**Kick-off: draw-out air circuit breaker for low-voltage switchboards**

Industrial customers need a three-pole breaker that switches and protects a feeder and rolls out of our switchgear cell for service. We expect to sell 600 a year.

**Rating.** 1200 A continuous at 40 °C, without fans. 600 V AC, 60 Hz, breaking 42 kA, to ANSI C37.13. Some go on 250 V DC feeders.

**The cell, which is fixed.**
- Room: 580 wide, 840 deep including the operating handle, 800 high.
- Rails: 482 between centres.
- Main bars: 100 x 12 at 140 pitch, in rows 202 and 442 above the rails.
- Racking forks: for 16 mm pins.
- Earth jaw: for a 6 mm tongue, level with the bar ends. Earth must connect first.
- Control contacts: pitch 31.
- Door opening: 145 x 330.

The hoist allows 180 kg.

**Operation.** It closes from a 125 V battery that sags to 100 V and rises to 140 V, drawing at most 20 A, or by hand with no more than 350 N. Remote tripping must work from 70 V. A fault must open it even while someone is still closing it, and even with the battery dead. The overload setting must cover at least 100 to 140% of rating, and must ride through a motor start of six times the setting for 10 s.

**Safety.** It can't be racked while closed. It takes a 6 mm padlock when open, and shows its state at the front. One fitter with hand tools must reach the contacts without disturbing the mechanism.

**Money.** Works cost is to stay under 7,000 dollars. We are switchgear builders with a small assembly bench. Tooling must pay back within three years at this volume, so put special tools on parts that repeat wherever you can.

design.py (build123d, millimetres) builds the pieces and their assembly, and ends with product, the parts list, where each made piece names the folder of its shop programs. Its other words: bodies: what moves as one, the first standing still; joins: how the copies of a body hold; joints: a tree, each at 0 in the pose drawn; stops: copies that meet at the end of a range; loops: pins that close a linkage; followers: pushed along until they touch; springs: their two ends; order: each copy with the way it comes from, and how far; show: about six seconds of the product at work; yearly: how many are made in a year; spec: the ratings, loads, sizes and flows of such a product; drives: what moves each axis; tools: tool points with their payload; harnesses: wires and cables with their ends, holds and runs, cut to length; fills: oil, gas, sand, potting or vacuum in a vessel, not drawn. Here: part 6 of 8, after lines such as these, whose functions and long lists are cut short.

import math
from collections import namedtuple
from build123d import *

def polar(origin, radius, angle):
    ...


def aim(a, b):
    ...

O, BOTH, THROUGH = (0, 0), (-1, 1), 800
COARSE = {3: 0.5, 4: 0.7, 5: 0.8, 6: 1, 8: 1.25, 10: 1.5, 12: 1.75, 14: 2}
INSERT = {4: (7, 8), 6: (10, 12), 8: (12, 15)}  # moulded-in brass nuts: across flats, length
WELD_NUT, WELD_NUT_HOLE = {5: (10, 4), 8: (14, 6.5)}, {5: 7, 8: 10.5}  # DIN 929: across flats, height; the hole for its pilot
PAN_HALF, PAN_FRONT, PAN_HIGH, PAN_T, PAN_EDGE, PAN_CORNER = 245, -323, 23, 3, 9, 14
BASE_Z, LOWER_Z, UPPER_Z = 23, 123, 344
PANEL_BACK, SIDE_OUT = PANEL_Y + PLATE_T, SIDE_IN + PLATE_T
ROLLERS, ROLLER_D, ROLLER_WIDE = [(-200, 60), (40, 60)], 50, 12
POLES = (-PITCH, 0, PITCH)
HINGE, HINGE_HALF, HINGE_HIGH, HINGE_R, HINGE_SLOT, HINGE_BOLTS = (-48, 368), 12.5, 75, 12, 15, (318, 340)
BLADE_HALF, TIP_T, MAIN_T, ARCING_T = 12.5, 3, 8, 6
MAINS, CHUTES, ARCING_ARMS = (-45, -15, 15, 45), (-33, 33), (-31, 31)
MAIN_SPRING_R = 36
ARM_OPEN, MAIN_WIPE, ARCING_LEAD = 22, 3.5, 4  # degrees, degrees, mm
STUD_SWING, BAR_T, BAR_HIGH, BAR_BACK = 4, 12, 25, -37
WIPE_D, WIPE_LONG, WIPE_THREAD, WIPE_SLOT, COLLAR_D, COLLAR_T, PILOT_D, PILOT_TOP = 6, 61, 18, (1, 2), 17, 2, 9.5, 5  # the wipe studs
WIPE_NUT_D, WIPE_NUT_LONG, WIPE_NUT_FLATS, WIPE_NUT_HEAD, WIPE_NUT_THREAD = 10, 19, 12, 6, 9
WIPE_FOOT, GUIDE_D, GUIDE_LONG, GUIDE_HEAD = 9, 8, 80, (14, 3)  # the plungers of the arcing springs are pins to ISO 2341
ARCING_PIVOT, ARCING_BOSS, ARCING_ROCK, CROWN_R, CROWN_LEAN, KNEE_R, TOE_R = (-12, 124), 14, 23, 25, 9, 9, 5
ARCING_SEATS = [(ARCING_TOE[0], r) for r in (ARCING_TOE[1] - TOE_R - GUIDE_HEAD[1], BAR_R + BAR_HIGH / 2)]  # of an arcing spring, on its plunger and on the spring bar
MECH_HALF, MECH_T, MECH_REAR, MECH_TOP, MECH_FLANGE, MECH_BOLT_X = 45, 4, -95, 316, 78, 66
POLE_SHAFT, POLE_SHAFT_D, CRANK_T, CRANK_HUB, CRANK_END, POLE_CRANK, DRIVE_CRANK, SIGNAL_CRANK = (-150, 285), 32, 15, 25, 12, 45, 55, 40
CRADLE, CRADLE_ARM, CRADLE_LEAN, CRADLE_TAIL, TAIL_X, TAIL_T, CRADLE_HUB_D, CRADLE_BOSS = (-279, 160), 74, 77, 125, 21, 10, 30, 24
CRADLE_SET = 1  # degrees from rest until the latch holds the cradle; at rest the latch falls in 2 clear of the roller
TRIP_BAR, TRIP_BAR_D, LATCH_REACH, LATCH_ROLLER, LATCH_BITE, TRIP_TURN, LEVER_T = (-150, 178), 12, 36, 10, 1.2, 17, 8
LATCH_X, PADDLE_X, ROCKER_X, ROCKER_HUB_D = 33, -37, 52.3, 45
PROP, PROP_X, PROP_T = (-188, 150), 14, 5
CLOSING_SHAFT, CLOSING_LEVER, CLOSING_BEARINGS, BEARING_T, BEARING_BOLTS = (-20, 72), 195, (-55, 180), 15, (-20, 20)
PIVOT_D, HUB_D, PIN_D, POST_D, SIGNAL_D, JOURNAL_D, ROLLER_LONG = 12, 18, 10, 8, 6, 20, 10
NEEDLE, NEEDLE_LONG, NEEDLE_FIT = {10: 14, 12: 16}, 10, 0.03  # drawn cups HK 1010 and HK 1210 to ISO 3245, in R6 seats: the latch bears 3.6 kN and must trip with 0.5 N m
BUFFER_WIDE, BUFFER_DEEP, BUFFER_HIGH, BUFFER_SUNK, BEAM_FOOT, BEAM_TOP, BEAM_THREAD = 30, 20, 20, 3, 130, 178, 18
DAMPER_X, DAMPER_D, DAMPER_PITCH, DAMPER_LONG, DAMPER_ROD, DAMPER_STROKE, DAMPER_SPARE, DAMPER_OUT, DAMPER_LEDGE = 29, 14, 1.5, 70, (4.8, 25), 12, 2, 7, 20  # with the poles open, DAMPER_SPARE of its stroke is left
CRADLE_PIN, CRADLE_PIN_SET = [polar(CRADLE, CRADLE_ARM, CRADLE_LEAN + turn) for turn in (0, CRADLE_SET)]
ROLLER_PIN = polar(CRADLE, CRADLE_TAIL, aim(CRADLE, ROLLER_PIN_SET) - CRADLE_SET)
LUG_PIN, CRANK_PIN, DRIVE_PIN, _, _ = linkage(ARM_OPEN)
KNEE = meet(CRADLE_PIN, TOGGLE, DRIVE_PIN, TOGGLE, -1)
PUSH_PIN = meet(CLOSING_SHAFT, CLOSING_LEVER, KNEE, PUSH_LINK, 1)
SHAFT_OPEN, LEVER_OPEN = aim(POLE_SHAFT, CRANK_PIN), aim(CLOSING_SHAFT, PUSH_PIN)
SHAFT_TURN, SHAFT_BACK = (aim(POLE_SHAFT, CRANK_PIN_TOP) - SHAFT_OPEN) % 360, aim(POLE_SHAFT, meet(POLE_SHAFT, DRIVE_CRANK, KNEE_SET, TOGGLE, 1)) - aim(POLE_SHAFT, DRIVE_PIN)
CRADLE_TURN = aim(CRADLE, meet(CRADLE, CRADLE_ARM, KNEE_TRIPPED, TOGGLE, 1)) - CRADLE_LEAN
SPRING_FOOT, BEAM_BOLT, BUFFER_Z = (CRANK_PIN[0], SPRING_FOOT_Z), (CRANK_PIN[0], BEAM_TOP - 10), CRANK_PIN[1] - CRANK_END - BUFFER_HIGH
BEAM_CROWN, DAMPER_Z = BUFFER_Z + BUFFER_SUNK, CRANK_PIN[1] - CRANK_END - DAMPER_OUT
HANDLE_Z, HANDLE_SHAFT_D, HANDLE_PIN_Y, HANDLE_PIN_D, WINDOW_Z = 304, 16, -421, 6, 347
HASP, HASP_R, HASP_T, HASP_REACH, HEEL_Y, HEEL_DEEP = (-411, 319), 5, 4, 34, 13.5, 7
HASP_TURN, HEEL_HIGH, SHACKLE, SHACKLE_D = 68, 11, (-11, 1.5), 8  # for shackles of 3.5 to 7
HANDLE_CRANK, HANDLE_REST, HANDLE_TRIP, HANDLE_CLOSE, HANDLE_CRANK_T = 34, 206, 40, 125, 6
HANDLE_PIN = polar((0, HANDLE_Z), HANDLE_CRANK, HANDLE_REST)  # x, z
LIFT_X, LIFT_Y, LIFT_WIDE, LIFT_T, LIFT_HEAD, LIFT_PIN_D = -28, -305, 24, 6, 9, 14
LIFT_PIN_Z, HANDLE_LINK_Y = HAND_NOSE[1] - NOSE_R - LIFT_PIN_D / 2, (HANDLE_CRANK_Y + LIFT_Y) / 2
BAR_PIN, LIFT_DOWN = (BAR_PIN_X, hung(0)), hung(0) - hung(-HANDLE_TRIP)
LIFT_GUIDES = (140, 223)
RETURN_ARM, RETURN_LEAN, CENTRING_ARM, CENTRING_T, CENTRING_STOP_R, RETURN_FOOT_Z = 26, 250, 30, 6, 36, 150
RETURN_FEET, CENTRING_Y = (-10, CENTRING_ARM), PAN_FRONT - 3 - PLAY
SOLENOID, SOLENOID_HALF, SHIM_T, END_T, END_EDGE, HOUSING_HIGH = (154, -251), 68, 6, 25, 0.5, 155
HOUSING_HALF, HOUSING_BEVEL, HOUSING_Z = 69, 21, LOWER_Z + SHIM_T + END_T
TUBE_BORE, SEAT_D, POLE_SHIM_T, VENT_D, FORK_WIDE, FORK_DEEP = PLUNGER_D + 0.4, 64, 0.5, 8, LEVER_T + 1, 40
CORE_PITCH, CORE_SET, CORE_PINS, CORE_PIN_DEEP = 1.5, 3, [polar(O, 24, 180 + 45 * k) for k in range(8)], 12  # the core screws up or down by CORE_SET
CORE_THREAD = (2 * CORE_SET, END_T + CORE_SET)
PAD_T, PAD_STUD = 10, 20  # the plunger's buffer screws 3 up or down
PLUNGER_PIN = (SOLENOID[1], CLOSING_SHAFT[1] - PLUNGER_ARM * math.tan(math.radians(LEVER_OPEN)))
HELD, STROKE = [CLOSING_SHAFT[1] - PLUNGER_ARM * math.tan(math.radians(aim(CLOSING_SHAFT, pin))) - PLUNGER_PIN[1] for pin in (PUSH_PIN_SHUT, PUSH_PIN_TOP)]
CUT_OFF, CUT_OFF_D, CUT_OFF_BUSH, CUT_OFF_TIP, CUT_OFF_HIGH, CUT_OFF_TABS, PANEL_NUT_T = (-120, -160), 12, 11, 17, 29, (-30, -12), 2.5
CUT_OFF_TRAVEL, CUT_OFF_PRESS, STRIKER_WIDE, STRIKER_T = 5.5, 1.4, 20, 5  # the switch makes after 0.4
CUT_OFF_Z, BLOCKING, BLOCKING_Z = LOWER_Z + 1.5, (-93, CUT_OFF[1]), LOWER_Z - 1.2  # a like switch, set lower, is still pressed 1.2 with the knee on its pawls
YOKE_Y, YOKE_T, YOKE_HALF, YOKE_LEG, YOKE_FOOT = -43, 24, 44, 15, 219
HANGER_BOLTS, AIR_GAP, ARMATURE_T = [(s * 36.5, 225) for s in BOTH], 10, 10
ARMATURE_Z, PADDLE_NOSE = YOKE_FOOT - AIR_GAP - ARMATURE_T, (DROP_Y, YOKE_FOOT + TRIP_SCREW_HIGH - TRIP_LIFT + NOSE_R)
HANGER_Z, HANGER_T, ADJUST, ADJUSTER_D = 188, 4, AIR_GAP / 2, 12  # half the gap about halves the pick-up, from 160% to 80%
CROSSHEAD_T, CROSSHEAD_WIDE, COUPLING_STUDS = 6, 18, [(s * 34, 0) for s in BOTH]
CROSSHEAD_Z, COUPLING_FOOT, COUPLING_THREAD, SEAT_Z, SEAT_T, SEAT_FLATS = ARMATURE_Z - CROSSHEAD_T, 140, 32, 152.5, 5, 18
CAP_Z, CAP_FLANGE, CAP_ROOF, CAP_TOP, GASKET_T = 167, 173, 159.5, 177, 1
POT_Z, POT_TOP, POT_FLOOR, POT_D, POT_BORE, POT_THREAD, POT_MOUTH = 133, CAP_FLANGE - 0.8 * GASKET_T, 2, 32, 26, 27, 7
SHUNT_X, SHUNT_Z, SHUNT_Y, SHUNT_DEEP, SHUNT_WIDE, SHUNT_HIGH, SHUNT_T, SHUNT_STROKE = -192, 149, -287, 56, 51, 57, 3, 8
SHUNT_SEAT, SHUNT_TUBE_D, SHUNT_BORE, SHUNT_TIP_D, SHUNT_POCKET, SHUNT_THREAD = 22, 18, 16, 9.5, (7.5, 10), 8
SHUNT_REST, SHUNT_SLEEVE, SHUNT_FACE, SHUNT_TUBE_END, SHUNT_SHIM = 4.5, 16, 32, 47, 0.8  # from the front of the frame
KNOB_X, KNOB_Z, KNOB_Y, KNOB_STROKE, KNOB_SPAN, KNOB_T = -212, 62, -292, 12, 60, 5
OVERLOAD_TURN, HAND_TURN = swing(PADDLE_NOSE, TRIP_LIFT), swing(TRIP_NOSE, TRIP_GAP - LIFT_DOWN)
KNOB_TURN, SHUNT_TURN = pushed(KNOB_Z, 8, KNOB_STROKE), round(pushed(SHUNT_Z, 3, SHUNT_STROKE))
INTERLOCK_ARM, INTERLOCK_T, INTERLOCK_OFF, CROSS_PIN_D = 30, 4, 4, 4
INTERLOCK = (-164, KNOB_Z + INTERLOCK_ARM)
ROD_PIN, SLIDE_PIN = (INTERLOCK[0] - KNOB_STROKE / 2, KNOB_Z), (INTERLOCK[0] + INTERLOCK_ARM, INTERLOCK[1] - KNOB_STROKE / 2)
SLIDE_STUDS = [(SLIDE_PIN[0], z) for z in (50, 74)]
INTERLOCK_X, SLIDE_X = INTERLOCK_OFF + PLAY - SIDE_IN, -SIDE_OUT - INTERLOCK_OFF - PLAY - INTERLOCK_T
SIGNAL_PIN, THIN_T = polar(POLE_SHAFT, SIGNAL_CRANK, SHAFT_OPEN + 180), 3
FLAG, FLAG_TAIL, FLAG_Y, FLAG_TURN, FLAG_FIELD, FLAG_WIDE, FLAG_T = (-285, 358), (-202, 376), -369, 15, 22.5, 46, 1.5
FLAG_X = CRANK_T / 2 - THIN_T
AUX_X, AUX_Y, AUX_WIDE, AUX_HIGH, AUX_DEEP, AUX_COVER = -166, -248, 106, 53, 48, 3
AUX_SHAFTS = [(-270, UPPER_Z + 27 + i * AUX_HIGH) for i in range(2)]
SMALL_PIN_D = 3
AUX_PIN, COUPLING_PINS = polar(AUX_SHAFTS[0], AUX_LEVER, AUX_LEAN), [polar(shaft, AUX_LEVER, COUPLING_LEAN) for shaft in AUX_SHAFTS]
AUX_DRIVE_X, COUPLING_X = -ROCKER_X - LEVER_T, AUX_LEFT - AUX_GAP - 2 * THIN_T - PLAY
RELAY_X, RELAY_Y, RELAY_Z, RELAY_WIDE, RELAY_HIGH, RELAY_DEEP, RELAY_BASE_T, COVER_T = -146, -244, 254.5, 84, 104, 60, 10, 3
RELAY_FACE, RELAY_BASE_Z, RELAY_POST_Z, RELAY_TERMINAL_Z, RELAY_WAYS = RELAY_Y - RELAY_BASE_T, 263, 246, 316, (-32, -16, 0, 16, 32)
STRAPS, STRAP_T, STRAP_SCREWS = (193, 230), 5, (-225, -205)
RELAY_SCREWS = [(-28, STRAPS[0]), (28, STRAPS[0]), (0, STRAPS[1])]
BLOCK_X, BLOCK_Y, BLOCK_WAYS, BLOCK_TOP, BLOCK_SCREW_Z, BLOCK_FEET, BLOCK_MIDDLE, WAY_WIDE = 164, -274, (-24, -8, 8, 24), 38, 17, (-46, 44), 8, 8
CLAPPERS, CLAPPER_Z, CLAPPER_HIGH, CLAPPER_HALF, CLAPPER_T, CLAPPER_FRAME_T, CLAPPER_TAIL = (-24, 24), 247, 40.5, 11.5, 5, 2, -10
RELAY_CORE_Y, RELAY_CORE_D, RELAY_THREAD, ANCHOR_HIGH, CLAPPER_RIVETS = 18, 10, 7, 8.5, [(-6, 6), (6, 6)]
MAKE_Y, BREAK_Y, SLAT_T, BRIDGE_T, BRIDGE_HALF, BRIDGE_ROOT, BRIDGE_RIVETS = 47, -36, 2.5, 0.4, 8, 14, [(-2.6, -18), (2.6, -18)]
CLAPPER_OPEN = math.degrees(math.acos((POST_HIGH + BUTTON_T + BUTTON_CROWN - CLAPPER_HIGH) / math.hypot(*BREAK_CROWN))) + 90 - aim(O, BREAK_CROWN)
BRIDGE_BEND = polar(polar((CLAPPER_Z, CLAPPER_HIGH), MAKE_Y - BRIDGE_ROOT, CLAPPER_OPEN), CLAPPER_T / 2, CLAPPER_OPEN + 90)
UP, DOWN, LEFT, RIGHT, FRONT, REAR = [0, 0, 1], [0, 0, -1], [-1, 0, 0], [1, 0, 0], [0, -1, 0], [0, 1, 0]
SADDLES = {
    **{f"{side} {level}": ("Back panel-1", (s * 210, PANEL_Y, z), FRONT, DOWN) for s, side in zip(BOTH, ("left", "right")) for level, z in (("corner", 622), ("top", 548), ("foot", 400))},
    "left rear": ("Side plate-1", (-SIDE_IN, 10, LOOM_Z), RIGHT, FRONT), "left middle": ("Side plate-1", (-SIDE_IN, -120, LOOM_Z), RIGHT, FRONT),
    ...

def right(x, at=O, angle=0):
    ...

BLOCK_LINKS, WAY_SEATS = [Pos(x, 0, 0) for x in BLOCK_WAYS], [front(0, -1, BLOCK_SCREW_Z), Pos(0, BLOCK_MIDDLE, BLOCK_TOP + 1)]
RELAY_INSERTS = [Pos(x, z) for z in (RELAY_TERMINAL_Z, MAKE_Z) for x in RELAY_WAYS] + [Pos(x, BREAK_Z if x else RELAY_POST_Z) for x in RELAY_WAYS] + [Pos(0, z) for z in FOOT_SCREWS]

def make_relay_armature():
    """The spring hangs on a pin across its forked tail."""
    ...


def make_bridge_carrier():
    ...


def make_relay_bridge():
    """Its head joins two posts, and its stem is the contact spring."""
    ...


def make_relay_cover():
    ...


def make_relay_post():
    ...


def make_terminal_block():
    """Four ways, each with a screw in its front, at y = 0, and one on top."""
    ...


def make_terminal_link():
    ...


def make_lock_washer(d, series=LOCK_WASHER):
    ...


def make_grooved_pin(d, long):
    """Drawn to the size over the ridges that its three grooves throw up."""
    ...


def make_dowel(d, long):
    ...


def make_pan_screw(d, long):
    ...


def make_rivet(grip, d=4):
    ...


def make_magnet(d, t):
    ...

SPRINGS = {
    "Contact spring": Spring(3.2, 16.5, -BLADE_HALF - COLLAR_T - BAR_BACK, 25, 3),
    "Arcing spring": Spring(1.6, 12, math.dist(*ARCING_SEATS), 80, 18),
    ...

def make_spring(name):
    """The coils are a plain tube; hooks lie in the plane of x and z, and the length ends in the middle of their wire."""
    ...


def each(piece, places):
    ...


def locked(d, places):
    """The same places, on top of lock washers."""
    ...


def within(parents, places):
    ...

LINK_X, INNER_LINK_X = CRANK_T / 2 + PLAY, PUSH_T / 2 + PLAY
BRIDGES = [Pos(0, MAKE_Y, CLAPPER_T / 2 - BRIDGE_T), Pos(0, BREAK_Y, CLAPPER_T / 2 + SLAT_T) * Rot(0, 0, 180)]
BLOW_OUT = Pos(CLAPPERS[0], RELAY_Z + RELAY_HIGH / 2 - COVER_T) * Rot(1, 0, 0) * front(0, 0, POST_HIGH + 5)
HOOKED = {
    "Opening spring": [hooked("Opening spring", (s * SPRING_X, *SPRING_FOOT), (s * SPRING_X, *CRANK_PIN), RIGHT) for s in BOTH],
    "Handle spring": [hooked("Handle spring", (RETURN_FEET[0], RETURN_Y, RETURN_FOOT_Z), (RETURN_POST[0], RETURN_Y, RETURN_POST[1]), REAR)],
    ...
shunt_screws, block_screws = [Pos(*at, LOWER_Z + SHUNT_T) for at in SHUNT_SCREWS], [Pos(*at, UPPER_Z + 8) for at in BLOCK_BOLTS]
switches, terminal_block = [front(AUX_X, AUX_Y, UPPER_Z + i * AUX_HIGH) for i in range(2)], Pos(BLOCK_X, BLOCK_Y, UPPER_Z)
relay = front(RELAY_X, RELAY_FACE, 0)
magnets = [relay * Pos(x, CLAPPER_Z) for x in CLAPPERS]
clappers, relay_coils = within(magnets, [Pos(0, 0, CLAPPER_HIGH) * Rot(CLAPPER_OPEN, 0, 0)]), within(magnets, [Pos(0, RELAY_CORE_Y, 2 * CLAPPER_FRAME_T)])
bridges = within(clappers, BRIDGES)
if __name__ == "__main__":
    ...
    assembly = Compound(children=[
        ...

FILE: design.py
        *each(make_dowel(SMALL_PIN_D, 28), within(magnets, [right(-14, (0, CLAPPER_HIGH)), right(-14, (CLAPPER_TAIL, ANCHOR_HIGH))])),  # Relay pin
        *each(make_spring("Relay spring"), HOOKED["Relay spring"]),  # Relay spring
        *each(make_relay_armature(), clappers),  # Relay armature
        *each(make_grooved_pin(SMALL_PIN_D, 18), within(clappers, [right(-9, (CLAPPER_TAIL, 0))])),  # Armature pin
        *each(make_bridge_carrier(), clappers),  # Bridge carrier
        *each(make_rivet(CLAPPER_T + SLAT_T, 2), within(clappers, [Pos(*at, CLAPPER_T / 2 + SLAT_T) for at in CLAPPER_RIVETS])),  # Armature rivet
        *each(make_relay_bridge(), bridges),  # Relay bridge
        *each(make_rivet(SLAT_T + BRIDGE_T, 2), within(clappers, [bridge * Pos(*at, top) for bridge, top in zip(BRIDGES, (BRIDGE_T + SLAT_T, BRIDGE_T)) for at in BRIDGE_RIVETS])),  # Bridge rivet
        relay * Pos(0, RELAY_POST_Z) * make_relay_post(),  # Relay post-1
        relay * Pos(0, RELAY_Z) * make_relay_cover(),  # Relay cover-1
        relay * BLOW_OUT * make_magnet(10, 3),  # Blow-out magnet-1
        relay * Pos(0, RELAY_POST_Z, RELAY_DEEP) * make_pan_screw(4, 10),  # Relay cover screw-1
        terminal_block * make_terminal_block(),  # Terminal block-1
        *each(make_lock_washer(5), block_screws),  # Terminal block lock washer
        *each(make_pan_screw(5, 16), locked(5, block_screws)),  # Terminal block screw
        *each(make_terminal_link(), within([terminal_block], BLOCK_LINKS)),  # Terminal link
        *each(make_pan_screw(4, 6), [terminal_block * way * seat for seat in WAY_SEATS for way in BLOCK_LINKS]),  # Terminal screw
    ])


# The product
SIDES = (LEFT, RIGHT)
STEEL, SHEET, TURNING, C45, CASE = "mild steel S235", "steel DC01", "free-cutting steel 11SMnPb30", "steel C45", "case-hardening steel 16MnCr5"
GREY, ENAMEL, BLACK, TAN, BROWN, ZINC, DARK = "#9b9d94 paint", "#26262a paint", "#2a2828 plastic", "#d2a06a plastic", "#4a3524 plastic", "zinc steel", "blackened steel"
MADE = [
    (SHEET, GREY, ["Base pan", "Lower shelf", "Upper shelf", "Tie saddle", "Shunt trip frame"]),
    (STEEL, GREY, ["Back panel", "Foot plate", "Side plate", "Stiffener", "Secondary channel", "Shelf spacer", "Relay strap", "Shelf rib", "Knob guard", "Flag bracket",
                   "Solenoid packer", "Solenoid end plate", "Solenoid top plate", "Bearing block"]),
    ("structural steel S355", GREY, ["Knob bracket"]),
    ("ductile iron", GREY, ["Solenoid housing"]),
    (STEEL, ZINC, ["Front plate", "Lift guide", "Interlock crank", "Mechanism plate left", "Mechanism plate right", "Buffer beam", "Handle stop", "Return arm", "Centring arm", "Striker", "Centre crank", "Pole crank",
                   "Spring rocker", "Pivot hub", "Shunt trip paddle", "Knob paddle",
                   "Solenoid core", "Solenoid plunger", "Solenoid spacer", "Trip armature", "Flag link", "Switch link", "Switch crank", "Lower switch shaft", "Relay armature"]),
    (SHEET, DARK, ["Splitter plate"]),
    (STEEL, DARK, ["Arc runner", "Coupling link", "Coupling crank", "Upper switch shaft"]),
    (STEEL, "#86a77c paint", ["Flag", "Flag arm"]),
    (SHEET, ZINC, ["Relay frame"]),
    ("structural steel S355", ZINC, ["Pole shaft", "Closing shaft", "Toggle link", "Push link", "Lift bar", "Closing arm", "Lift arm", "Solenoid arm", "Interlock slide",
                                     "Handle shaft", "Handle crank", "Handle link", "Cradle hub", "Cradle arm", "Cradle tail"]),
    (C45, ZINC, ["Link pin", "Cradle pin", "Pivot pin", "Roller", "Roller pin", "Racking pin", "Lift pin", "Arcing pivot pin", "Wipe eccentric"]),
    (CASE, ZINC, ["Holding pawl"]),
    (CASE, DARK, ["Knee pin", "Plunger pin", "Trip latch", "Latch roller", "Latch roller stud", "Handle crank pin"]),
    (TURNING, ZINC, ["Short spring post", "Long spring post", "Trip spring post", "Spring anchor", "Knob rod", "Interlock stud", "Relay post", "Dashpot cup", "Spring seat", "Coupling stud",
                     "Shunt trip plunger", "Shunt trip core", "Shunt trip sleeve", "Relay core", "Wipe nut"]),
    ("cold-heading steel C10C", ZINC, ["Wipe stud"]),
    ("stainless steel 304", "stainless steel", ["Contact carrier", "Spring bar", "Carrier lug", "Dashpot rod", "Shunt trip rod"]),
    ("stainless spring steel 301", "stainless steel", ["Barrier clip", "Cluster leaf"]),
    ("copper ETP", "silver", ["Upper stud", "Lower stud", "Stud block", "Contact block", "Drop bar", "Hinge block", "Main contact arm", "Arcing contact arm", "Cluster contact"]),
    ("copper ETP", "copper", ["Arcing horn"]),
    ("copper ETP", "tin", ["Earth bar"]),
    ("silver contact AgNi", "silver", ["Fixed main tip", "Moving main tip", "Contact button"]),
    ("tungsten-copper contact", "copper", ["Fixed arcing tip", "Moving arcing tip"]),
    ("copper winding", BLACK, ["Closing coil", "Shunt trip coil", "Relay coil"]),

    ("insulation winding", BROWN, ["Closing former", "Shunt trip former", "Relay former"]),
    ("pressboard", BROWN, ["Closing cheek", "Shunt trip cheek", "Relay cheek"]),
    ("electrical steel M400-50A", DARK, ["Trip yoke"]),
    ("phosphor bronze", "phosphor bronze", ["Handle bush", "Escutcheon bush", "Pole shaft bush", "Trip bar bush", "Closing shaft bush", "Signal stud", "Signal pin"]),
    ("phosphor bronze", "silver", ["Secondary contact", "Switch contact", "Relay bridge", "Hinge pin"]),
    ("sintered bronze", "silver", ["Switch bridge", "Terminal link"]),
    ("brass C360", "brass", ["Secondary terminal", "Dashpot cap", "Dashpot piston", "Crosshead", "Shunt trip tube", "Solenoid tube", "Cluster spool", "Contact post", "Inner arcing spacer", "Outer arcing spacer"]),
    ("brass C260", "brass", ["Dashpot hanger", "Pole shim", "Residual shim", "Valve disc"]),
    ("brass C260", "nickel", ["Relay link"]),
    ("aluminium 5052-H32", "aluminium", ["Cluster cage", "Hand trip arm"]),
    ("aluminium 5052-H32", "#34383e paint", ["Nameplate"]),
    ("aluminium A356", ENAMEL, ["Escutcheon", "Handle"]),
    (SHEET, ENAMEL, ["Door trim"]),
    (STEEL, ENAMEL, ["Trim post"]),
    ("bakelite", BLACK, ["Pole base", "Secondary block", "Auxiliary switch case", "Auxiliary switch cover", "Switch rotor", "Relay base", "Relay cover", "Terminal block"]),
    ("bakelite", "#c47a72 plastic", ["Trip knob"]),
    ("BMC", "#6a6d6b plastic", ["Chute wall right", "Chute wall left", "Chute base"]),
    ("GPO-3 laminate", TAN, ["Barrier", "Cross strip"]),
    ("GPO-3 laminate", BLACK, ["Muffler plate"]),
    ("pultruded GRP", TAN, ["Front cleat", "Barrier cleat"]),
    ("BMC", BLACK, ["Hinge support"]),
    ("G10 laminate", BROWN, ["Insulating link", "Overcurrent paddle", "Bridge carrier"]),
    ("rubber NBR", "black rubber", ["Dashpot gasket"]),
    ("rubber PU", "black rubber", ["Opening buffer"]),
    (C45, DARK, ["Wire clip"]),
    ("hardened shaft steel", DARK, ["Trip bar"]),
    (C45, "brass", ["Padlock tab"]),
    *[("spring steel", ZINC if name in ("Contact spring", "Arcing spring") else DARK, [name]) for name in SPRINGS],
]
BOUGHT = {
    "ISO4017 M4x30": ["Hanger bolt"], "ISO4017 M5x12": ["Front plate bolt"], "ISO4017 M6x16": ["Shelf bolt", "Trip screw"], "ISO4017 M6x20": ["Chute bolt"], "ISO4017 M6x25": ["Escutcheon bolt", "Yoke bolt"],
    "ISO4017 M8x20": ["Pole base bolt", "Mechanism bolt", "Bearing block bolt", "Lift pin bolt", "Beam bolt"], "ISO4017 M8x45": ["Earth bolt"], "ISO4762 M8x20": ["Support bolt"],
    "ISO4017 M8x65": ["Drop bar bolt"], "ISO4762 M10x55": ["Solenoid bolt"], "ISO4762 M12x130": ["Stud bolt"], "ISO10642 M6x20": ["Horn screw"], "ISO4026 M6x6": ["Eccentric set screw"],
    "ISO7045 M3x6": ["Badge screw", "Resistor screw"], "ISO7045 M4x4": ["Nameplate screw"], "ISO7045 M4x6": ["Stroke screw", "Terminal screw"], "ISO7045 M4x8": ["Relay terminal screw"],
    "ISO7045 M4x10": ["Switch cover screw", "Relay cover screw"], "ISO7045 M4x20": ["Relay core screw"], "ISO7045 M5x8": ["Barrier clip screw", "Secondary terminal screw", "Wire clip screw"], "ISO7045 M6x8": ["Braid screw"],
    "ISO7045 M5x12": ["Shunt trip screw", "Diode screw"], "ISO7045 M5x16": ["Relay base screw", "Terminal block screw", "Core lock screw"], "ISO7045 M5x10": ["Relay strap screw"], "long pan head machine screw M5 x 120": ["Switch case screw"], "ISO7045 M6x12": ["Secondary block screw"],
    "ROD M8x22": ["Runner stud"], "ISO4032 M8": ["Earth nut", "Runner nut", "Mechanism nut"], "ISO4032 M10": ["Roller nut", "Racking nut"],
    "grommet 20 x 14 for 3 mm sheet": ["Grommet"], "grommet 20 x 14 for 5 mm sheet": ["Panel grommet"],
    "ISO7089 M4": ["Residual washer"], "ISO7089 M5": ["Switch case washer"], "ISO7089 M6": ["Chute washer"], "ISO7089 M8": ["Runner washer"], "ISO7089 M10": ["Hinge washer"],
    "large washer ISO 7093 13 x 37 x 3": ["Stud washer"], "conical spring washer DIN 6796 8": ["Conical washer"], "spring lock washer DIN 7980 10": ["Solenoid washer"],
    "tubular rivet DIN 7340 B4 x 0.5 x 10": ["Barrier rivet", "Strip rivet"],
    "RIVET 4x40": ["Chute rivet"], "RIVET 2x7.5": ["Armature rivet"], "RIVET 2x2.9": ["Bridge rivet"],
    "ISO2338 3x28": ["Relay pin"], "ISO2338 4x22": ["Padlock tab pin", "Interlock pin"], "ISO2338 6x90": ["Cluster pin"],
    "weld nut DIN 929 M5": ["Weld nut"], "weld nut DIN 929 M8": ["Buffer weld nut"], "ISO4035 M6": ["Wipe lock nut", "Trip screw nut", "Seat lock nut"], "ISO4035 M8": ["Buffer lock nut"],
    "ISO4035 M12x1": ["Adjuster nut"], "MAGNET 10x3": ["Blow-out magnet"], "serrated lock washer DIN 6798 A8.4": ["Earth toothed washer"], "rubber buffer 30 x 10 on a stud M8 x 20": ["Plunger buffer"],
    "panel-mount plunger switch M12 x 1, snap action, 10 A 125 V DC": ["Cut-off switch", "Cut-off switch plunger"], "panel nut M12 x 1 x 2.5": ["Panel nut"],
    "panel-mount plunger switch M12 x 1, snap action, normally closed, 10 A 125 V DC": ["Blocking switch", "Blocking switch plunger"], "clevis pin ISO 2341 A 8 x 80": ["Spring plunger"],
    "hydraulic shock absorber M14 x 1.5, self-compensating, stroke 12, 31 J": ["Opening damper", "Opening damper rod"], "ISO4035 M14x1.5": ["Damper lock nut"],
    "aluminium-housed resistor 2.2 kOhm 25 W": ["Economy resistor"], "bridge rectifier GBPC3510, 35 A 1000 V": ["Freewheel diode"],
    "DIN6799 5": ["Signal stud clip", "Signal pin clip", "Dashpot clip"], "DIN6799 6": ["Knob rod clip", "Switch shaft clip", "Interlock clip"],
    "DIN6799 8": ["Link pin clip", "Cradle pin clip", "Knee pin clip", "Hinge pin clip", "Latch roller clip", "Plunger pin clip"], "DIN6799 9": ["Pivot pin clip", "Arcing pivot clip"], "circlip DIN 471 22 x 1.2": ["Shunt trip circlip"],
}
GROOVED_PINS = {(4, 22): ["Trip bar pin", "Spool pin"], (4, 28): ["Return arm pin"], (5, ROCKER_HUB_D): ["Rocker pin"], (POST_D, 14): ["Centring stop"], (POST_D, 28): ["Hand trip pin"],
                (HANDLE_PIN_D, 36): ["Handle pin"], (8, 2 * CRANK_HUB): ["Pole crank pin"], (3, 18): ["Rotor pin", "Armature pin", "Crosshead pin"]}
LOCK_WASHERS = {4: ["Hanger"], 5: ["Front plate", "Shunt trip", "Terminal block", "Switch case", "Core"], 6: ["Shelf", "Escutcheon", "Yoke", "Chute"],
                8: ["Earth", "Mechanism", "Bearing block", "Lift pin", "Pole base", "Support", "Beam", "Runner"], 10: ["Roller", "Racking"]}
INSERTS = {4: ["Switch case insert", "Relay insert"], 6: ["Secondary block insert"], 8: ["Knob insert", "Pole base insert", "Support insert"]}


def thread(male, d, pitch, start, end):
    return [{"male": male, "d": d, "pitch": pitch, "from": [0, 0, start], "to": [0, 0, end]}]


pieces = {name: {"folder": name.lower().replace(" ", "_"), "material": material, "finish": finish} for material, finish, names in MADE for name in names}
pieces |= {name: {"bought": size} for size, names in BOUGHT.items() for name in names}
pieces |= {name: {"bought": f"grooved pin ISO 8740 {d} x {long}", "material": "steel", "finish": ZINC} for (d, long), names in GROOVED_PINS.items() for name in names}
pieces |= {f"{name} lock washer": {"bought": f"spring lock washer DIN 127 B{d}", "material": "spring steel", "finish": ZINC} for d, names in LOCK_WASHERS.items() for name in names}
pieces |= {name: {"bought": f"moulded-in threaded insert DIN 16903 M{d}", "material": "brass", "finish": "brass", "threads": thread(False, d, COARSE[d], 0, -INSERT[d][1])}
           for d, names in INSERTS.items() for name in names}
pieces |= {name: {"bought": f"drawn cup needle bearing HK {d:02d}{NEEDLE_LONG}", "material": "steel", "finish": "steel", "grams": grams}
           for name, d, grams in (("Latch roller bearing", PIN_D, 4.1), ("Trip bar bearing", TRIP_BAR_D, 4.6))}
pieces["Stud washer"] |= {"material": "steel", "finish": ZINC, "grams": 22}
pieces["Switch case screw"] |= {"material": "steel", "finish": ZINC, "grams": 16, "threads": thread(True, 5, 0.8, 0, -120)}
for name, d, grams in (("Weld nut", 5, 2), ("Buffer weld nut", 8, 5)):
    pieces[name] |= {"material": "steel", "finish": GREY, "grams": grams, "threads": thread(False, d, COARSE[d], -0.6, WELD_NUT[d][1])}
pieces["Plunger buffer"] |= {"material": "rubber", "finish": "grey rubber", "grams": 27, "threads": thread(True, 8, 1.25, 0, -PAD_STUD)}
for name in ("Cut-off switch", "Blocking switch"):
    pieces[name] |= {"material": "bakelite", "finish": BLACK, "grams": 45, "threads": thread(True, CUT_OFF_D, 1, 5, -CUT_OFF_BUSH)}
    pieces[f"{name} plunger"] |= {"material": "steel", "finish": "steel", "grams": 6}
pieces["Opening damper"] |= {"material": "steel", "finish": DARK, "grams": 60, "threads": thread(True, DAMPER_D, DAMPER_PITCH, 0, -DAMPER_LONG)}
pieces["Opening damper rod"] |= {"material": "steel", "finish": "chrome", "grams": 4}
pieces["Spring plunger"] |= {"material": "steel", "finish": ZINC, "grams": 35}
pieces["Panel nut"] |= {"material": "brass", "finish": "nickel", "grams": 3, "threads": thread(False, CUT_OFF_D, 1, 0, PANEL_NUT_T)}
pieces["Economy resistor"] |= {"material": "aluminium", "finish": "aluminium", "grams": 14}
pieces["Freewheel diode"] |= {"material": "epoxy", "finish": BLACK, "grams": 16}
pieces["Solenoid washer"] |= {"material": "spring steel", "finish": ZINC}
pieces["Residual washer"] |= {"material": "brass", "finish": "brass"}
pieces["Earth toothed washer"] |= {"material": "spring steel", "finish": ZINC}
for name in ("Conical washer", "Shunt trip circlip"):
    pieces[name] |= {"material": "spring steel", "finish": DARK}
for name in ("Barrier rivet", "Strip rivet"):
    pieces[name] |= {"material": "brass", "finish": "nickel", "set": True}
for name in ("Grommet", "Panel grommet"):
    pieces[name] |= {"material": "rubber", "finish": "black rubber", "grams": 2}
for name, finish in (("Secondary block screw", DARK), ("Solenoid bolt", ZINC), ("Stud bolt", ZINC), ("Secondary terminal screw", "brass"), ("Stroke screw", "brass")):
    pieces[name]["finish"] = finish
pieces["Roller pin"]["threads"] = pieces["Racking pin"]["threads"] = thread(True, 10, 1.5, -4, -16)
pieces["Solenoid core"]["threads"] = thread(True, SEAT_D, CORE_PITCH, *CORE_THREAD)
pieces["Solenoid top plate"]["threads"] = thread(False, SEAT_D, CORE_PITCH, CORE_SET, END_T)
pieces["Spring anchor"]["threads"] = thread(True, 8, 1.25, -3, -BEAM_THREAD)
pieces["Buffer beam"]["threads"] = [{"male": False, "d": 8, "pitch": 1.25, "from": [s * MECH_HALF, z, 0], "to": [s * (MECH_HALF - BEAM_THREAD), z, 0]} for s in BOTH for _, z in (SPRING_FOOT, BEAM_BOLT)]
pieces["Buffer beam"]["threads"] += [{"male": False, "d": DAMPER_D, "pitch": DAMPER_PITCH, "from": [DAMPER_X, BEAM_CROWN, 0], "to": [DAMPER_X, BEAM_CROWN - DAMPER_LEDGE, 0]}]
pieces["Wipe stud"]["threads"] = thread(True, 4, 0.7, 0, -WIPE_FOOT) + thread(True, WIPE_D, 1, WIPE_LONG - WIPE_THREAD, WIPE_LONG)
pieces["Wipe nut"]["threads"] = thread(False, WIPE_D, 1, WIPE_NUT_LONG, WIPE_NUT_LONG - WIPE_NUT_THREAD)
pieces["Dashpot cap"]["threads"] = thread(True, POT_THREAD, 1, CAP_Z, CAP_FLANGE - 1) + thread(True, ADJUSTER_D, 1, CAP_TOP + 1.5, CROSSHEAD_Z)
pieces["Dashpot cup"]["threads"] = thread(False, POT_THREAD, 1, POT_TOP - POT_MOUTH, POT_TOP)
pieces["Dashpot hanger"]["threads"] = thread(False, ADJUSTER_D, 1, HANGER_Z, HANGER_Z + HANGER_T)
pieces["Coupling stud"]["threads"] = thread(True, 5, 0.8, ARMATURE_Z + 1.2, ARMATURE_Z + ARMATURE_T - 1) + thread(True, 6, 1, COUPLING_FOOT, COUPLING_FOOT + COUPLING_THREAD)
pieces["Spring seat"]["threads"] = thread(False, 6, 1, -SEAT_T, 3)
pieces["Knob rod"]["threads"] = thread(True, 8, 1.25, 0, -INSERT[8][1])
pieces["Relay post"]["threads"] = pieces["Contact post"]["threads"] = thread(True, 4, 0.7, -1, -RELAY_THREAD)
pieces["Shunt trip rod"]["threads"] = thread(True, 3, 0.5, SHUNT_FACE - 1.2, SHUNT_FACE - SHUNT_THREAD)
pieces["Shunt trip plunger"]["threads"] = thread(False, 3, 0.5, SHUNT_FACE, SHUNT_FACE - SHUNT_THREAD - 1.5)
pieces["Trip armature"]["threads"] = [{"male": False, "d": 5, "pitch": 0.8, "from": [*at, 0], "to": [*at, ARMATURE_T]} for at in COUPLING_STUDS]
pieces["Main contact arm"]["threads"] = [{"male": False, "d": 4, "pitch": 0.7, "from": [-BLADE_HALF, MAIN_SPRING_R, 0], "to": [WIPE_FOOT + 2 - BLADE_HALF, MAIN_SPRING_R, 0]}]
pieces["Switch contact"]["set"] = True
for name in ("Barrier clip", "Cluster leaf", "Secondary contact", "Switch contact", "Relay bridge", "Shunt trip circlip"):
    pieces[name]["flexible"] = True


def some(name, *numbers):
    return [f"{name}-{k}" for k in numbers]


def batch(name, count, k=0):
    """The k-th lot of so many copies."""
    return some(name, *range(k * count + 1, (k + 1) * count + 1))


def only(*names):
    return [f"{name}-1" for name in names]


def joined(how, to, copies):
    return [[copy, to, how] for copy in copies]


def lots(how, to, many, name, count=1):
    """Each of so many copies of one piece takes its lot of another."""
    return [join for k in range(many) for join in joined(how, f"{to}-{k + 1}", batch(name, count, k))]


def hinge(body, on, x, at, **more):
    return {"name": body, "type": "hinge", "on": on, "moves": body, "at": [x, *at], "axis": RIGHT, **more}


def slide(body, at, axis, **more):
    return {"name": body, "type": "slide", "on": "frame", "moves": body, "at": at, "axis": axis, **more}


def pinned(a, b, x, at):
    return {"between": [a, b], "at": [x, *at], "axis": RIGHT}


def put(copies, way, travel):
    return {"put": [copies] if isinstance(copies, str) else copies, "from": way, "travel": travel}


def led(copies, *path):
    return {"put": [copies] if isinstance(copies, str) else copies, "path": list(path)}


def group(name, first, *steps):
    return {"group": name, "steps": [{"put": [first]}, *steps]}


def moulding(copy, inserts):
    return {"group": copy, "steps": [{"put": inserts}, put(copy, UP, 30)]}  # it is formed round its inserts in the mould


def wound(name, k=0):  # the wire is wound onto the former between its cheeks
    ends = {"Closing": (DOWN, UP), "Shunt trip": (FRONT, REAR), "Relay": (REAR, FRONT)}[name]
    return group(f"{name} coil {k + 1}", f"{name} former-{k + 1}", put(f"{name} coil-{k + 1}", ends[0], HOUSING_HIGH), *[put(copy, way, 10) for copy, way in zip(batch(f"{name} cheek", 2, k), ends)])


def leaning(angle):
    return [0, *polar(O, 1, angle)]


def on_arm(x, along, high):
    return [x, *polar(polar(HINGE, along, ARM_OPEN), high, ARM_OPEN + 90)]


def on_relay(x, z, high):
    return [RELAY_X + x, RELAY_FACE - high, z]


# The moving contacts; seats are those of the spring on what it pushes and on the carrier, fixed is the tip that the first of its own meets, and give is its swing about its pivot in the carrier
Contact = namedtuple("Contact", "body pole x pivot seats spring stop blade tips fixed give")
BLADES = [("Main", MAINS, O, [(a, MAIN_SPRING_R) for a in (-BLADE_HALF - COLLAR_T, BAR_BACK)], "Contact spring", ["Wipe stud", "Wipe nut", "Wipe lock nut"], 2, 4.5),
          ("Arcing", ARCING_ARMS, ARCING_PIVOT, ARCING_SEATS, "Arcing spring", [], 1, ARCING_ROCK)]
CONTACTS = [Contact(f"pole {k + 1} {kind.lower()} contact {i + 1}", k + 1, x + u, on_arm(x, *pivot)[1:], [on_arm(x + u, *seat) for seat in seats], f"{spring}-{n}", [f"{name}-{n}" for name in stop],
                    f"{kind} contact arm-{n}", [f"Moving {kind.lower()} tip-{n + row * len(POLES) * len(places)}" for row in range(tips)], f"Fixed {kind.lower()} tip-{n}", give)
            for k, x in enumerate(POLES) for kind, places, pivot, seats, spring, stop, tips, give in BLADES for i, u in enumerate(places) for n in [k * len(places) + i + 1]]
ARCING_CONTACTS = [c for c in CONTACTS if not c.stop]
PLUNGERS = {c.body: f"Spring plunger-{k + 1}" for k, c in enumerate(ARCING_CONTACTS)}
BRAID_SCREWS = {blade: batch("Braid screw", 2, k) for k, blade in enumerate(batch("Arcing contact arm", 6))}
TRIP_LEVERS = batch("Overcurrent paddle", 3) + only("Hand trip arm", "Shunt trip paddle", "Knob paddle", "Trip latch")
COUPLING = ("Coupling stud", "Coupling spring", "Spring seat", "Seat lock nut")
TIES = {name: f"Tie saddle-{k + 1}" for k, name in enumerate(SADDLES)}
WELD_NUTS = {"Lower shelf-1": some("Weld nut", 1, 2), "Upper shelf-1": some("Weld nut", 3, 4, 5, 6), "Secondary channel-1": some("Weld nut", 7, 8, 9)}
MECH_PLATES, THREE, RELAYS = only("Mechanism plate left", "Mechanism plate right"), (1, 2, 3), ("contactor", "anti-pump relay")

bodies = {
    "frame": ["Base pan-1"],
    "handle": only("Handle", "Handle pin", "Padlock tab pin", "Handle shaft", "Handle crank", "Handle crank pin", "Return arm", "Return arm pin") + ["Short spring post-4"],
    "centring arm": ["Centring arm-1", "Short spring post-5"],
    "padlock tab": only("Padlock tab"),
    "lift bar": only("Lift bar", "Lift pin", "Lift pin lock washer", "Lift pin bolt", "Hand trip pin") + ["Handle crank pin-2"],
    "handle link": only("Handle link"),
    "solenoid": only("Solenoid plunger", "Plunger pin") + batch("Plunger pin clip", 2),
    "cut-off switch": only("Cut-off switch plunger"),
    "blocking switch": only("Blocking switch plunger"),
    "damper": only("Opening damper rod"),
    "closing shaft": only("Closing shaft", "Lift arm", "Striker", "Solenoid arm") + batch("Closing arm", 2) + ["Link pin-8", "Link pin clip-8"],
    "push link": only("Push link", "Knee pin") + batch("Knee pin clip", 2),
    "front toggle": some("Toggle link", 1, 2),
    "rear toggle": some("Toggle link", 3, 4),
    "cradle": only("Cradle hub", "Cradle arm", "Cradle tail", "Cradle pin", "Cradle pin clip", "Latch roller stud", "Latch roller clip"),
    "latch roller": only("Latch roller", "Latch roller bearing"),
    "holding pawl": batch("Holding pawl", 2) + ["Pivot hub-1", "Short spring post-3"],
    "trip bar": only("Trip bar", "Trip spring post") + TRIP_LEVERS + batch("Trip bar pin", 7),
    "pole shaft": only("Pole shaft", "Centre crank") + some("Link pin", 1, 2, 3, 7) + some("Link pin clip", 1, 2, 3, 7) + batch("Pole crank", 3) + batch("Pole crank pin", 3)
    + [c for name in ("Spring rocker", "Rocker pin", "Short spring post", "Signal stud", "Signal stud clip") for c in batch(name, 2)],
    **{f"pole {k} link": batch("Insulating link", 2, k - 1) for k in THREE},
    **{f"pole {k} carrier": [f"{name}-{k}" for name in ("Contact carrier", "Spring bar", "Carrier lug", "Wipe eccentric", "Eccentric set screw", "Arcing pivot pin", "Inner arcing spacer")]
       + batch("Arcing pivot clip", 2, k - 1) + batch("Outer arcing spacer", 2, k - 1) + [f"Link pin-{k + 3}", f"Link pin clip-{k + 3}"] for k in THREE},
    **{f"{body} plunger": [plunger] for body, plunger in PLUNGERS.items()},
    **{c.body: [c.blade, *c.tips, *c.stop, *BRAID_SCREWS.get(c.blade, [])[:1]] for c in CONTACTS},
    **{f"overcurrent {k}": [f"{name}-{k}" for name in ("Trip armature", "Trip screw", "Trip screw nut")]
       + [copy for name in COUPLING for copy in batch(name, 2, k - 1)] for k in THREE},
    **{f"dashpot {k}": [f"{name}-{k}" for name in ("Dashpot rod", "Crosshead", "Crosshead pin", "Dashpot piston", "Valve disc", "Calibration spring")] + batch("Dashpot clip", 2, k - 1) for k in THREE},
    "shunt trip": only("Shunt trip plunger", "Shunt trip rod", "Residual washer"),
    **{name: [copy for piece, count in (("Relay armature", 1), ("Armature pin", 1), ("Bridge carrier", 1), ("Armature rivet", 2), ("Bridge rivet", 4)) for copy in batch(piece, count, k)]
       + [f"Relay bridge-{2 * k + 2}"] + batch("Contact button", 2, 2 * k + 5) for k, name in enumerate(RELAYS)},
    **{f"{name} bridge": [f"Relay bridge-{2 * k + 1}"] + batch("Contact button", 2, 2 * k + 4) for k, name in enumerate(RELAYS)},
    "trip knob": only("Trip knob", "Knob insert", "Knob rod", "Knob rod clip", "Interlock pin"),
    "interlock crank": only("Interlock crank"),
    "interlock slide": ["Interlock slide-1", "Interlock pin-2"],
    "flag": only("Flag", "Flag arm") + ["Signal pin-2", "Signal pin clip-2"],
    "flag link": only("Flag link"),
    "switch link": only("Switch link"),
    "lower switch": only("Lower switch shaft", "Switch shaft clip", "Switch rotor", "Rotor pin", "Switch crank", "Coupling crank") + batch("Switch bridge", 4) + some("Signal pin", 3, 4) + some("Signal pin clip", 3, 4),
    "coupling link": only("Coupling link"),
    "upper switch": ["Upper switch shaft-1", "Switch shaft clip-2", "Coupling crank-2", "Signal pin-5", "Signal pin clip-5", "Switch rotor-2", "Rotor pin-2"] + batch("Switch bridge", 4, 1),
    **{f"roller {k + 1}": [f"Roller-{k + 1}"] for k in range(4)},
}

joins = [
    # Fillet welds
    *joined("weld", "Back panel-1", only("Base pan", "Lower shelf", "Stiffener", "Secondary channel") + batch("Side plate", 2) + batch("Foot plate", 2)),
    *joined("weld", "Base pan-1", batch("Foot plate", 2) + only("Knob bracket", "Buffer weld nut")),
    *joined("weld", "Lower shelf-1", batch("Foot plate", 2) + batch("Side plate", 2)),
    *joined("weld", "Side plate-1", batch("Shelf spacer", 2)), *joined("weld", "Side plate-2", batch("Shelf spacer", 2, 1)),
    *joined("weld", "Shelf rib-1", only("Lower shelf") + batch("Side plate", 2)),
    ["Knob guard-1", "Foot plate-1", "weld"], ["Flag bracket-1", "Upper shelf-1", "weld"], ["Flag-1", "Flag arm-1", "weld"],
    *joined("weld", "Front plate-1", batch("Lift guide", 2) + only("Handle stop")),
    *joined("weld", "Closing shaft-1", only("Lift arm", "Solenoid arm") + batch("Closing arm", 2)), ["Striker-1", "Lift arm-1", "weld"],
    *joined("weld", "Cradle hub-1", only("Cradle arm", "Cradle tail")), *joined("weld", "Pivot hub-1", batch("Holding pawl", 2)),
    ["Centre crank-1", "Pole shaft-1", "weld"], ["Handle crank-1", "Handle shaft-1", "weld"],
    ["Switch crank-1", "Lower switch shaft-1", "weld"],
    *lots("weld", "Contact carrier", 3, "Spring bar"), *lots("weld", "Spring bar", 3, "Carrier lug"),
    # Stud, projection and spot welds
    *lots("weld", "Arc runner", 6, "Runner stud", 2), *[j for sheet, nuts in WELD_NUTS.items() for j in joined("weld", sheet, nuts)],
    *[[TIES[name], on, "weld"] for name, (on, *_) in SADDLES.items()], *joined("weld", "Door trim-1", batch("Trim post", 4)),
    # The secondary contacts and the shims are soft soldered; the rest are silver brazed by torch or induction
    ["Pole shim-1", "Solenoid core-1", "solder"], *lots("solder", "Relay core", 2, "Residual shim"),
    *[j for k in THREE for j in joined("solder", f"Upper stud-{k}", [f"Stud block-{k}", f"Contact block-{k}"]) + joined("solder", f"Lower stud-{k}", [f"Stud block-{k + 3}", f"Drop bar-{k}"])],
    *lots("solder", "Arcing horn", 6, "Fixed arcing tip"), *lots("solder", "Contact post", 8, "Contact button"),
    *[j for k in range(4) for j in joined("solder", f"Relay bridge-{k + 1}", batch("Contact button", 2, k + 4))],
    *[[tip, c.blade, "solder"] for c in CONTACTS for tip in c.tips],
    *lots("solder", "Contact block", 3, "Fixed main tip", 4), *[j for k in THREE for j in joined("solder", f"Hinge block-{k}", batch("Fixed main tip", 4, k + 2))],
    *lots("solder", "Secondary terminal", 16, "Secondary contact"),
    # Press fits
    *lots("press", "Cluster cage", 6, "Cluster pin", 2), *lots("press", "Cluster cage", 6, "Spool pin", 2), *lots("press", "Cluster spool", 6, "Spool pin", 2),
    *joined("press", "Handle-1", only("Handle pin", "Padlock tab pin")), *joined("press", "Handle shaft-1", only("Handle pin", "Return arm pin")),
    *joined("press", "Return arm-1", ["Return arm pin-1", "Short spring post-4"]), ["Handle crank pin-1", "Handle crank-1", "press"], *joined("press", "Lift bar-1", ["Handle crank pin-2", "Hand trip pin-1"]),
    *joined("press", "Front plate-1", only("Handle bush", "Centring stop") + batch("Long spring post", 2)), ["Short spring post-5", "Centring arm-1", "press"],
    *joined("press", MECH_PLATES[0], only("Pole shaft bush", "Trip bar bush") + ["Trip spring post-2"]),
    *joined("press", MECH_PLATES[1], ["Pole shaft bush-2", "Trip bar bush-2", "Trip spring post-3"]),
    *joined("press", "Pole shaft-1", batch("Pole crank pin", 3) + batch("Rocker pin", 2)), *lots("press", "Pole crank", 3, "Pole crank pin"),
    *[j for k in (1, 2) for j in [[f"Closing shaft bush-{k}", f"Bearing block-{k}", "press"], *joined("press", f"Spring rocker-{k}", [f"Rocker pin-{k}", f"Short spring post-{k}"])]],
    ["Signal stud-1", "Centre crank-1", "press"], ["Signal stud-2", "Spring rocker-1", "press"], ["Short spring post-3", "Holding pawl-2", "press"], ["Trip spring post-1", "Hand trip arm-1", "press"],
    ["Latch roller stud-1", "Cradle tail-1", "press"], *lots("press", "Crosshead", 3, "Crosshead pin"), *lots("press", "Dashpot rod", 3, "Crosshead pin"),
    *[[f"Trip bar pin-{k + 1}", other, "press"] for k, paddle in enumerate(TRIP_LEVERS) for other in (paddle, "Trip bar-1")],
    *joined("press", "Foot plate-1", batch("Interlock stud", 3)), ["Interlock pin-1", "Knob rod-1", "press"], ["Interlock pin-2", "Interlock slide-1", "press"],
    ["Escutcheon bush-1", "Escutcheon-1", "press"], ["Latch roller bearing-1", "Latch roller-1", "press"], *lots("press", "Trip bar bush", 2, "Trip bar bearing"),
    ["Solenoid tube-1", "Solenoid end plate-1", "press"],
    *joined("press", "Shunt trip tube-1", only("Shunt trip sleeve", "Shunt trip core")),
    ["Rotor pin-1", "Lower switch shaft-1", "press"], ["Rotor pin-2", "Upper switch shaft-1", "press"],
    *lots("press", "Relay frame", 2, "Relay pin", 2), *lots("press", "Relay armature", 2, "Armature pin"),
    # Moulded in
    ["Knob insert-1", "Trip knob-1", "overmould"], *lots("overmould", "Pole base", 6, "Pole base insert", 4), *lots("overmould", "Hinge support", 3, "Support insert", 4),
    *lots("overmould", "Secondary block", 4, "Secondary terminal", 4), *lots("overmould", "Secondary block", 4, "Secondary block insert", 2),
    *lots("overmould", "Switch rotor", 2, "Switch bridge", 4), *lots("overmould", "Auxiliary switch case", 2, "Switch case insert"),
    *lots("overmould", "Relay base", 1, "Relay insert", len(RELAY_INSERTS)), *lots("overmould", "Terminal block", 1, "Terminal link", len(BLOCK_WAYS)),
    # Thread lock
    ["Knob insert-1", "Knob rod-1", "glue"], ["Shunt trip rod-1", "Shunt trip plunger-1", "glue"], ["Stroke screw-1", "Shunt trip tube-1", "glue"],
    *lots("glue", "Main contact arm", 12, "Wipe stud"), *lots("glue", "Trip armature", 3, "Coupling stud", 2), *lots("glue", "Stud block", 6, "Stud bolt"), *lots("glue", "Stud block", 3, "Horn screw", 2),
    *lots("glue", "Relay strap", 2, "Relay strap screw", 2), *lots("glue", "Relay core", 2, "Relay core screw"), *lots("glue", "Back panel", 1, "Barrier clip screw", 3),
    *[[f"Relay base screw-{k + 1}", f"Relay strap-{STRAPS.index(z) + 1}", "glue"] for k, (_, z) in enumerate(RELAY_SCREWS)],
    *[[screw, seat, "glue"] for k, (blade, screws) in enumerate(BRAID_SCREWS.items()) for screw, seat in zip(screws, (blade, f"Hinge block-{k // 2 + 1}"))],
    *lots("glue", "Secondary block insert", 8, "Secondary block screw"), *joined("glue", "Side plate-1", batch("Resistor screw", 2)), ["Diode screw-1", "Side plate-2", "glue"],
    # Varnish and adhesive
    *[j for name, many in (("Closing", 1), ("Shunt trip", 1), ("Relay", 2)) for piece, count in (("coil", 1), ("cheek", 2)) for j in lots("glue", f"{name} former", many, f"{name} {piece}", count)],
    ["Closing cheek-1", "Solenoid end plate-1", "glue"], ["Shunt trip cheek-1", "Shunt trip frame-1", "glue"], *lots("glue", "Relay core", 2, "Relay former"),
    ["Opening buffer-1", "Buffer beam-1", "glue"], ["Blow-out magnet-1", "Relay cover-1", "glue"],
    # Staked behind the wall
    *lots("stake", "Auxiliary switch case", 2, "Switch contact", 8),
    # The make bridges are riveted at their roots and bend along their stems; each is a body on a hinge
    *[j for k in (0, 2) for j in joined("stake", f"Relay bridge-{k + 1}", batch("Bridge rivet", 2, k))],
    # The fingers spring into the grooves of the studs
    *[j for k, bar in enumerate(batch("Upper stud", 3) + batch("Lower stud", 3)) for j in joined("snap", bar, batch("Cluster contact", 14, k))],
]

# Lift bar, knob rod and trip screws push the closing shaft or the trip bar one way only, and are left behind when something else turns it.
joints = [
    {"name": "handle", "type": "hinge", "on": "frame", "moves": "handle", "at": [0, PAN_FRONT, HANDLE_Z], "axis": REAR, "range": [-HANDLE_TRIP, HANDLE_CLOSE],
     "after": {"solenoid": STROKE, "cradle": CRADLE_SET, "trip bar": HAND_TURN}},
    hinge("centring arm", "frame", 0, (CENTRING_Y - CENTRING_T / 2, HANDLE_Z), axis=REAR, range=[-HANDLE_TRIP, 0]),
    hinge("padlock tab", "handle", 0, HASP, range=[-HASP_TURN, 0], after={"trip bar": HAND_TURN, "handle": -HANDLE_TRIP}, holds_by="hand"),
    hinge("handle link", "handle", HANDLE_PIN[0], (HANDLE_LINK_Y, HANDLE_PIN[1]), axis=REAR),
    slide("lift bar", [LIFT_X, LIFT_Y + LIFT_T / 2, LIFT_GUIDES[1]], UP),
    slide("solenoid", [*SOLENOID, HOUSING_Z], UP, range=[0, STROKE], after={"cradle": CRADLE_SET}, holds_by=only("Holding pawl", "Knee pin")),  # its first push sets the cradle
    hinge("closing shaft", "frame", 0, CLOSING_SHAFT),
    *[slide(name, [*at, LOWER_Z], UP, range=[0, CUT_OFF_TRAVEL]) for name, at in (("cut-off switch", CUT_OFF), ("blocking switch", BLOCKING))],
    slide("damper", [DAMPER_X, CRANK_PIN[0], DAMPER_Z], UP, range=[-DAMPER_SPARE, DAMPER_STROKE - DAMPER_SPARE]),
    hinge("push link", "closing shaft", 0, PUSH_PIN),
    hinge("cradle", "frame", 0, CRADLE, range=[0, CRADLE_TURN], after={"pole shaft": 0, "shunt trip": SHUNT_STROKE}, holds_by=only("Trip latch", "Latch roller")),
    hinge("latch roller", "cradle", LATCH_X, ROLLER_PIN),
    hinge("front toggle", "cradle", 0, CRADLE_PIN),
    hinge("pole shaft", "frame", 0, POLE_SHAFT, range=[SHAFT_BACK, SHAFT_TURN], after={"cradle": CRADLE_SET}),  # it rests on its buffer at 0, and can swing 2.4 degrees into it
    hinge("rear toggle", "pole shaft", 0, DRIVE_PIN),
    hinge("holding pawl", "frame", 0, PROP, range=[-10, 0]),
    hinge("trip bar", "frame", 0, TRIP_BAR, range=[0, TRIP_TURN]),
    *[j for k, x in zip(THREE, POLES) for j in (hinge(f"pole {k} link", "pole shaft", x, CRANK_PIN), hinge(f"pole {k} carrier", "frame", x, HINGE),
                                                slide(f"dashpot {k}", [x, YOKE_Y, CAP_TOP], UP, range=[0, AIR_GAP], after={"trip bar": OVERLOAD_TURN}))],
    *[slide(f"overcurrent {k}", [x, YOKE_Y, ARMATURE_Z], UP, on=f"dashpot {k}", range=[0, AIR_GAP], after={"trip bar": OVERLOAD_TURN}) for k, x in zip(THREE, POLES)],
    *[hinge(name, "frame", RELAY_X + x, (RELAY_FACE - CLAPPER_HIGH, CLAPPER_Z), axis=LEFT, range=[0, CLAPPER_OPEN]) for name, x in zip(RELAYS, CLAPPERS)],
    *[hinge(f"{name} bridge", name, RELAY_X + x, on_relay(x, *BRIDGE_BEND)[1:], range=[0, 4], flexes=f"Relay bridge-{2 * k + 1}") for k, (name, x) in enumerate(zip(RELAYS, CLAPPERS))],
    *[hinge(c.body, f"pole {c.pole} carrier", c.x, c.pivot, range=[0, c.give]) for c in CONTACTS],
    *[slide(f"{c.body} plunger", c.seats[1], leaning(ARM_OPEN - 90), on=f"pole {c.pole} carrier", range=[0, 13]) for c in ARCING_CONTACTS],
    slide("shunt trip", [SHUNT_X, SHUNT_Y, SHUNT_Z], REAR, range=[0, SHUNT_STROKE]),
    slide("trip knob", [KNOB_X, KNOB_Y, KNOB_Z], REAR, range=[0, KNOB_STROKE], after={"trip bar": KNOB_TURN}),

    hinge("interlock crank", "frame", INTERLOCK_X, INTERLOCK), slide("interlock slide", [SLIDE_X, *SLIDE_STUDS[1]], UP),
    hinge("flag", "frame", FLAG_X, FLAG), hinge("flag link", "pole shaft", LINK_X, SIGNAL_PIN),
    hinge("switch link", "pole shaft", AUX_DRIVE_X, SIGNAL_PIN), hinge("lower switch", "frame", AUX_X, AUX_SHAFTS[0]),
    hinge("coupling link", "lower switch", COUPLING_X, COUPLING_PINS[0]), hinge("upper switch", "frame", AUX_X, AUX_SHAFTS[1]),
    *[hinge(f"roller {2 * i + k + 1}", "frame", s * SIDE_OUT, at) for i, s in enumerate(BOTH) for k, at in enumerate(ROLLERS)],
]

stops = [{"joint": joint, "at": at, "between": pair} for joint, at, pair in (
    *[("handle", at, only("Handle crank", "Handle stop")) for at in (-HANDLE_TRIP, HANDLE_CLOSE)], ("centring arm", 0, only("Centring arm", "Centring stop")),
    ("solenoid", 0, only("Solenoid plunger", "Plunger buffer")), ("solenoid", STROKE, only("Solenoid plunger", "Pole shim")),
    ("cradle", 0, only("Cradle tail", "Lower shelf")), ("cradle", CRADLE_TURN, only("Solenoid plunger", "Pole shim")),
    ("pole shaft", SHAFT_BACK, only("Centre crank", "Opening buffer")),
    *[(c.body, 0, [c.blade, f"Spring bar-{c.pole}"]) for c in ARCING_CONTACTS],
    ("shunt trip", 0, only("Shunt trip plunger", "Stroke screw")), ("shunt trip", SHUNT_STROKE, only("Residual washer", "Shunt trip core")),
    ("trip knob", 0, only("Knob rod clip", "Knob bracket")), ("trip knob", KNOB_STROKE, only("Trip knob", "Knob bracket")),
    *[(f"overcurrent {k}", at, [f"Trip armature-{k}", f"{seat}-{k}"]) for k in THREE for at, seat in ((0, "Crosshead"), (AIR_GAP, "Trip yoke"))],
    *[(f"dashpot {k}", at, [f"{a}-{k}", f"{b}-{k}"]) for k in THREE for at, a, b in ((0, "Crosshead", "Dashpot cap"), (AIR_GAP, "Trip armature", "Trip yoke"))],
    *[stop for k, name in enumerate(RELAYS) for stop in ((name, 0, some("Contact button", 4 * k + 11, 4 * k + 3)), (name, CLAPPER_OPEN, [f"Relay armature-{k + 1}", f"Residual shim-{k + 1}"]))])]

loops = [
    {"between": ["handle link", "lift bar"], "at": [BAR_PIN[0], HANDLE_LINK_Y, BAR_PIN[1]], "axis": REAR},
    pinned("closing shaft", "solenoid", SOLENOID[0], PLUNGER_PIN) | {"type": "slot", "along": leaning(LEVER_OPEN)},
    *[pinned("interlock crank", body, INTERLOCK_X + INTERLOCK_T / 2, at) | {"type": "slot", "along": leaning(aim(INTERLOCK, at))} for body, at in (("trip knob", ROD_PIN), ("interlock slide", SLIDE_PIN))],
    pinned("front toggle", "push link", 0, KNEE), pinned("rear toggle", "push link", 0, KNEE),
    *[pinned(f"pole {k} link", f"pole {k} carrier", x, LUG_PIN) for k, x in zip(THREE, POLES)],
    pinned("flag link", "flag", LINK_X, FLAG_TAIL), pinned("switch link", "lower switch", AUX_DRIVE_X, AUX_PIN), pinned("coupling link", "upper switch", COUPLING_X, COUPLING_PINS[1]),
]

followers = [
    {"joint": "trip bar", "between": only("Shunt trip paddle", "Shunt trip rod"), "toward": -1},
    {"joint": "holding pawl", "between": only("Holding pawl", "Knee pin"), "toward": 1},
    {"joint": "centring arm", "between": ["Centring arm-1", "Short spring post-4"], "toward": 1},
    *[{"joint": name.lower(), "between": only(f"{name} plunger", "Striker"), "toward": -1} for name in ("Cut-off switch", "Blocking switch")],
    {"joint": "damper", "between": ["Opening damper rod-1", "Pole crank-3"], "toward": 1},
    *[{"joint": c.body, "between": [c.tips[0], c.fixed], "toward": -1} for c in CONTACTS],
    *[{"joint": f"{c.body} plunger", "between": [PLUNGERS[c.body], c.blade], "toward": -1} for c in ARCING_CONTACTS],
    *[{"joint": f"{name} bridge", "between": some("Contact button", 4 * k + 9, 4 * k + 1), "toward": -1} for k, name in enumerate(RELAYS)],
]
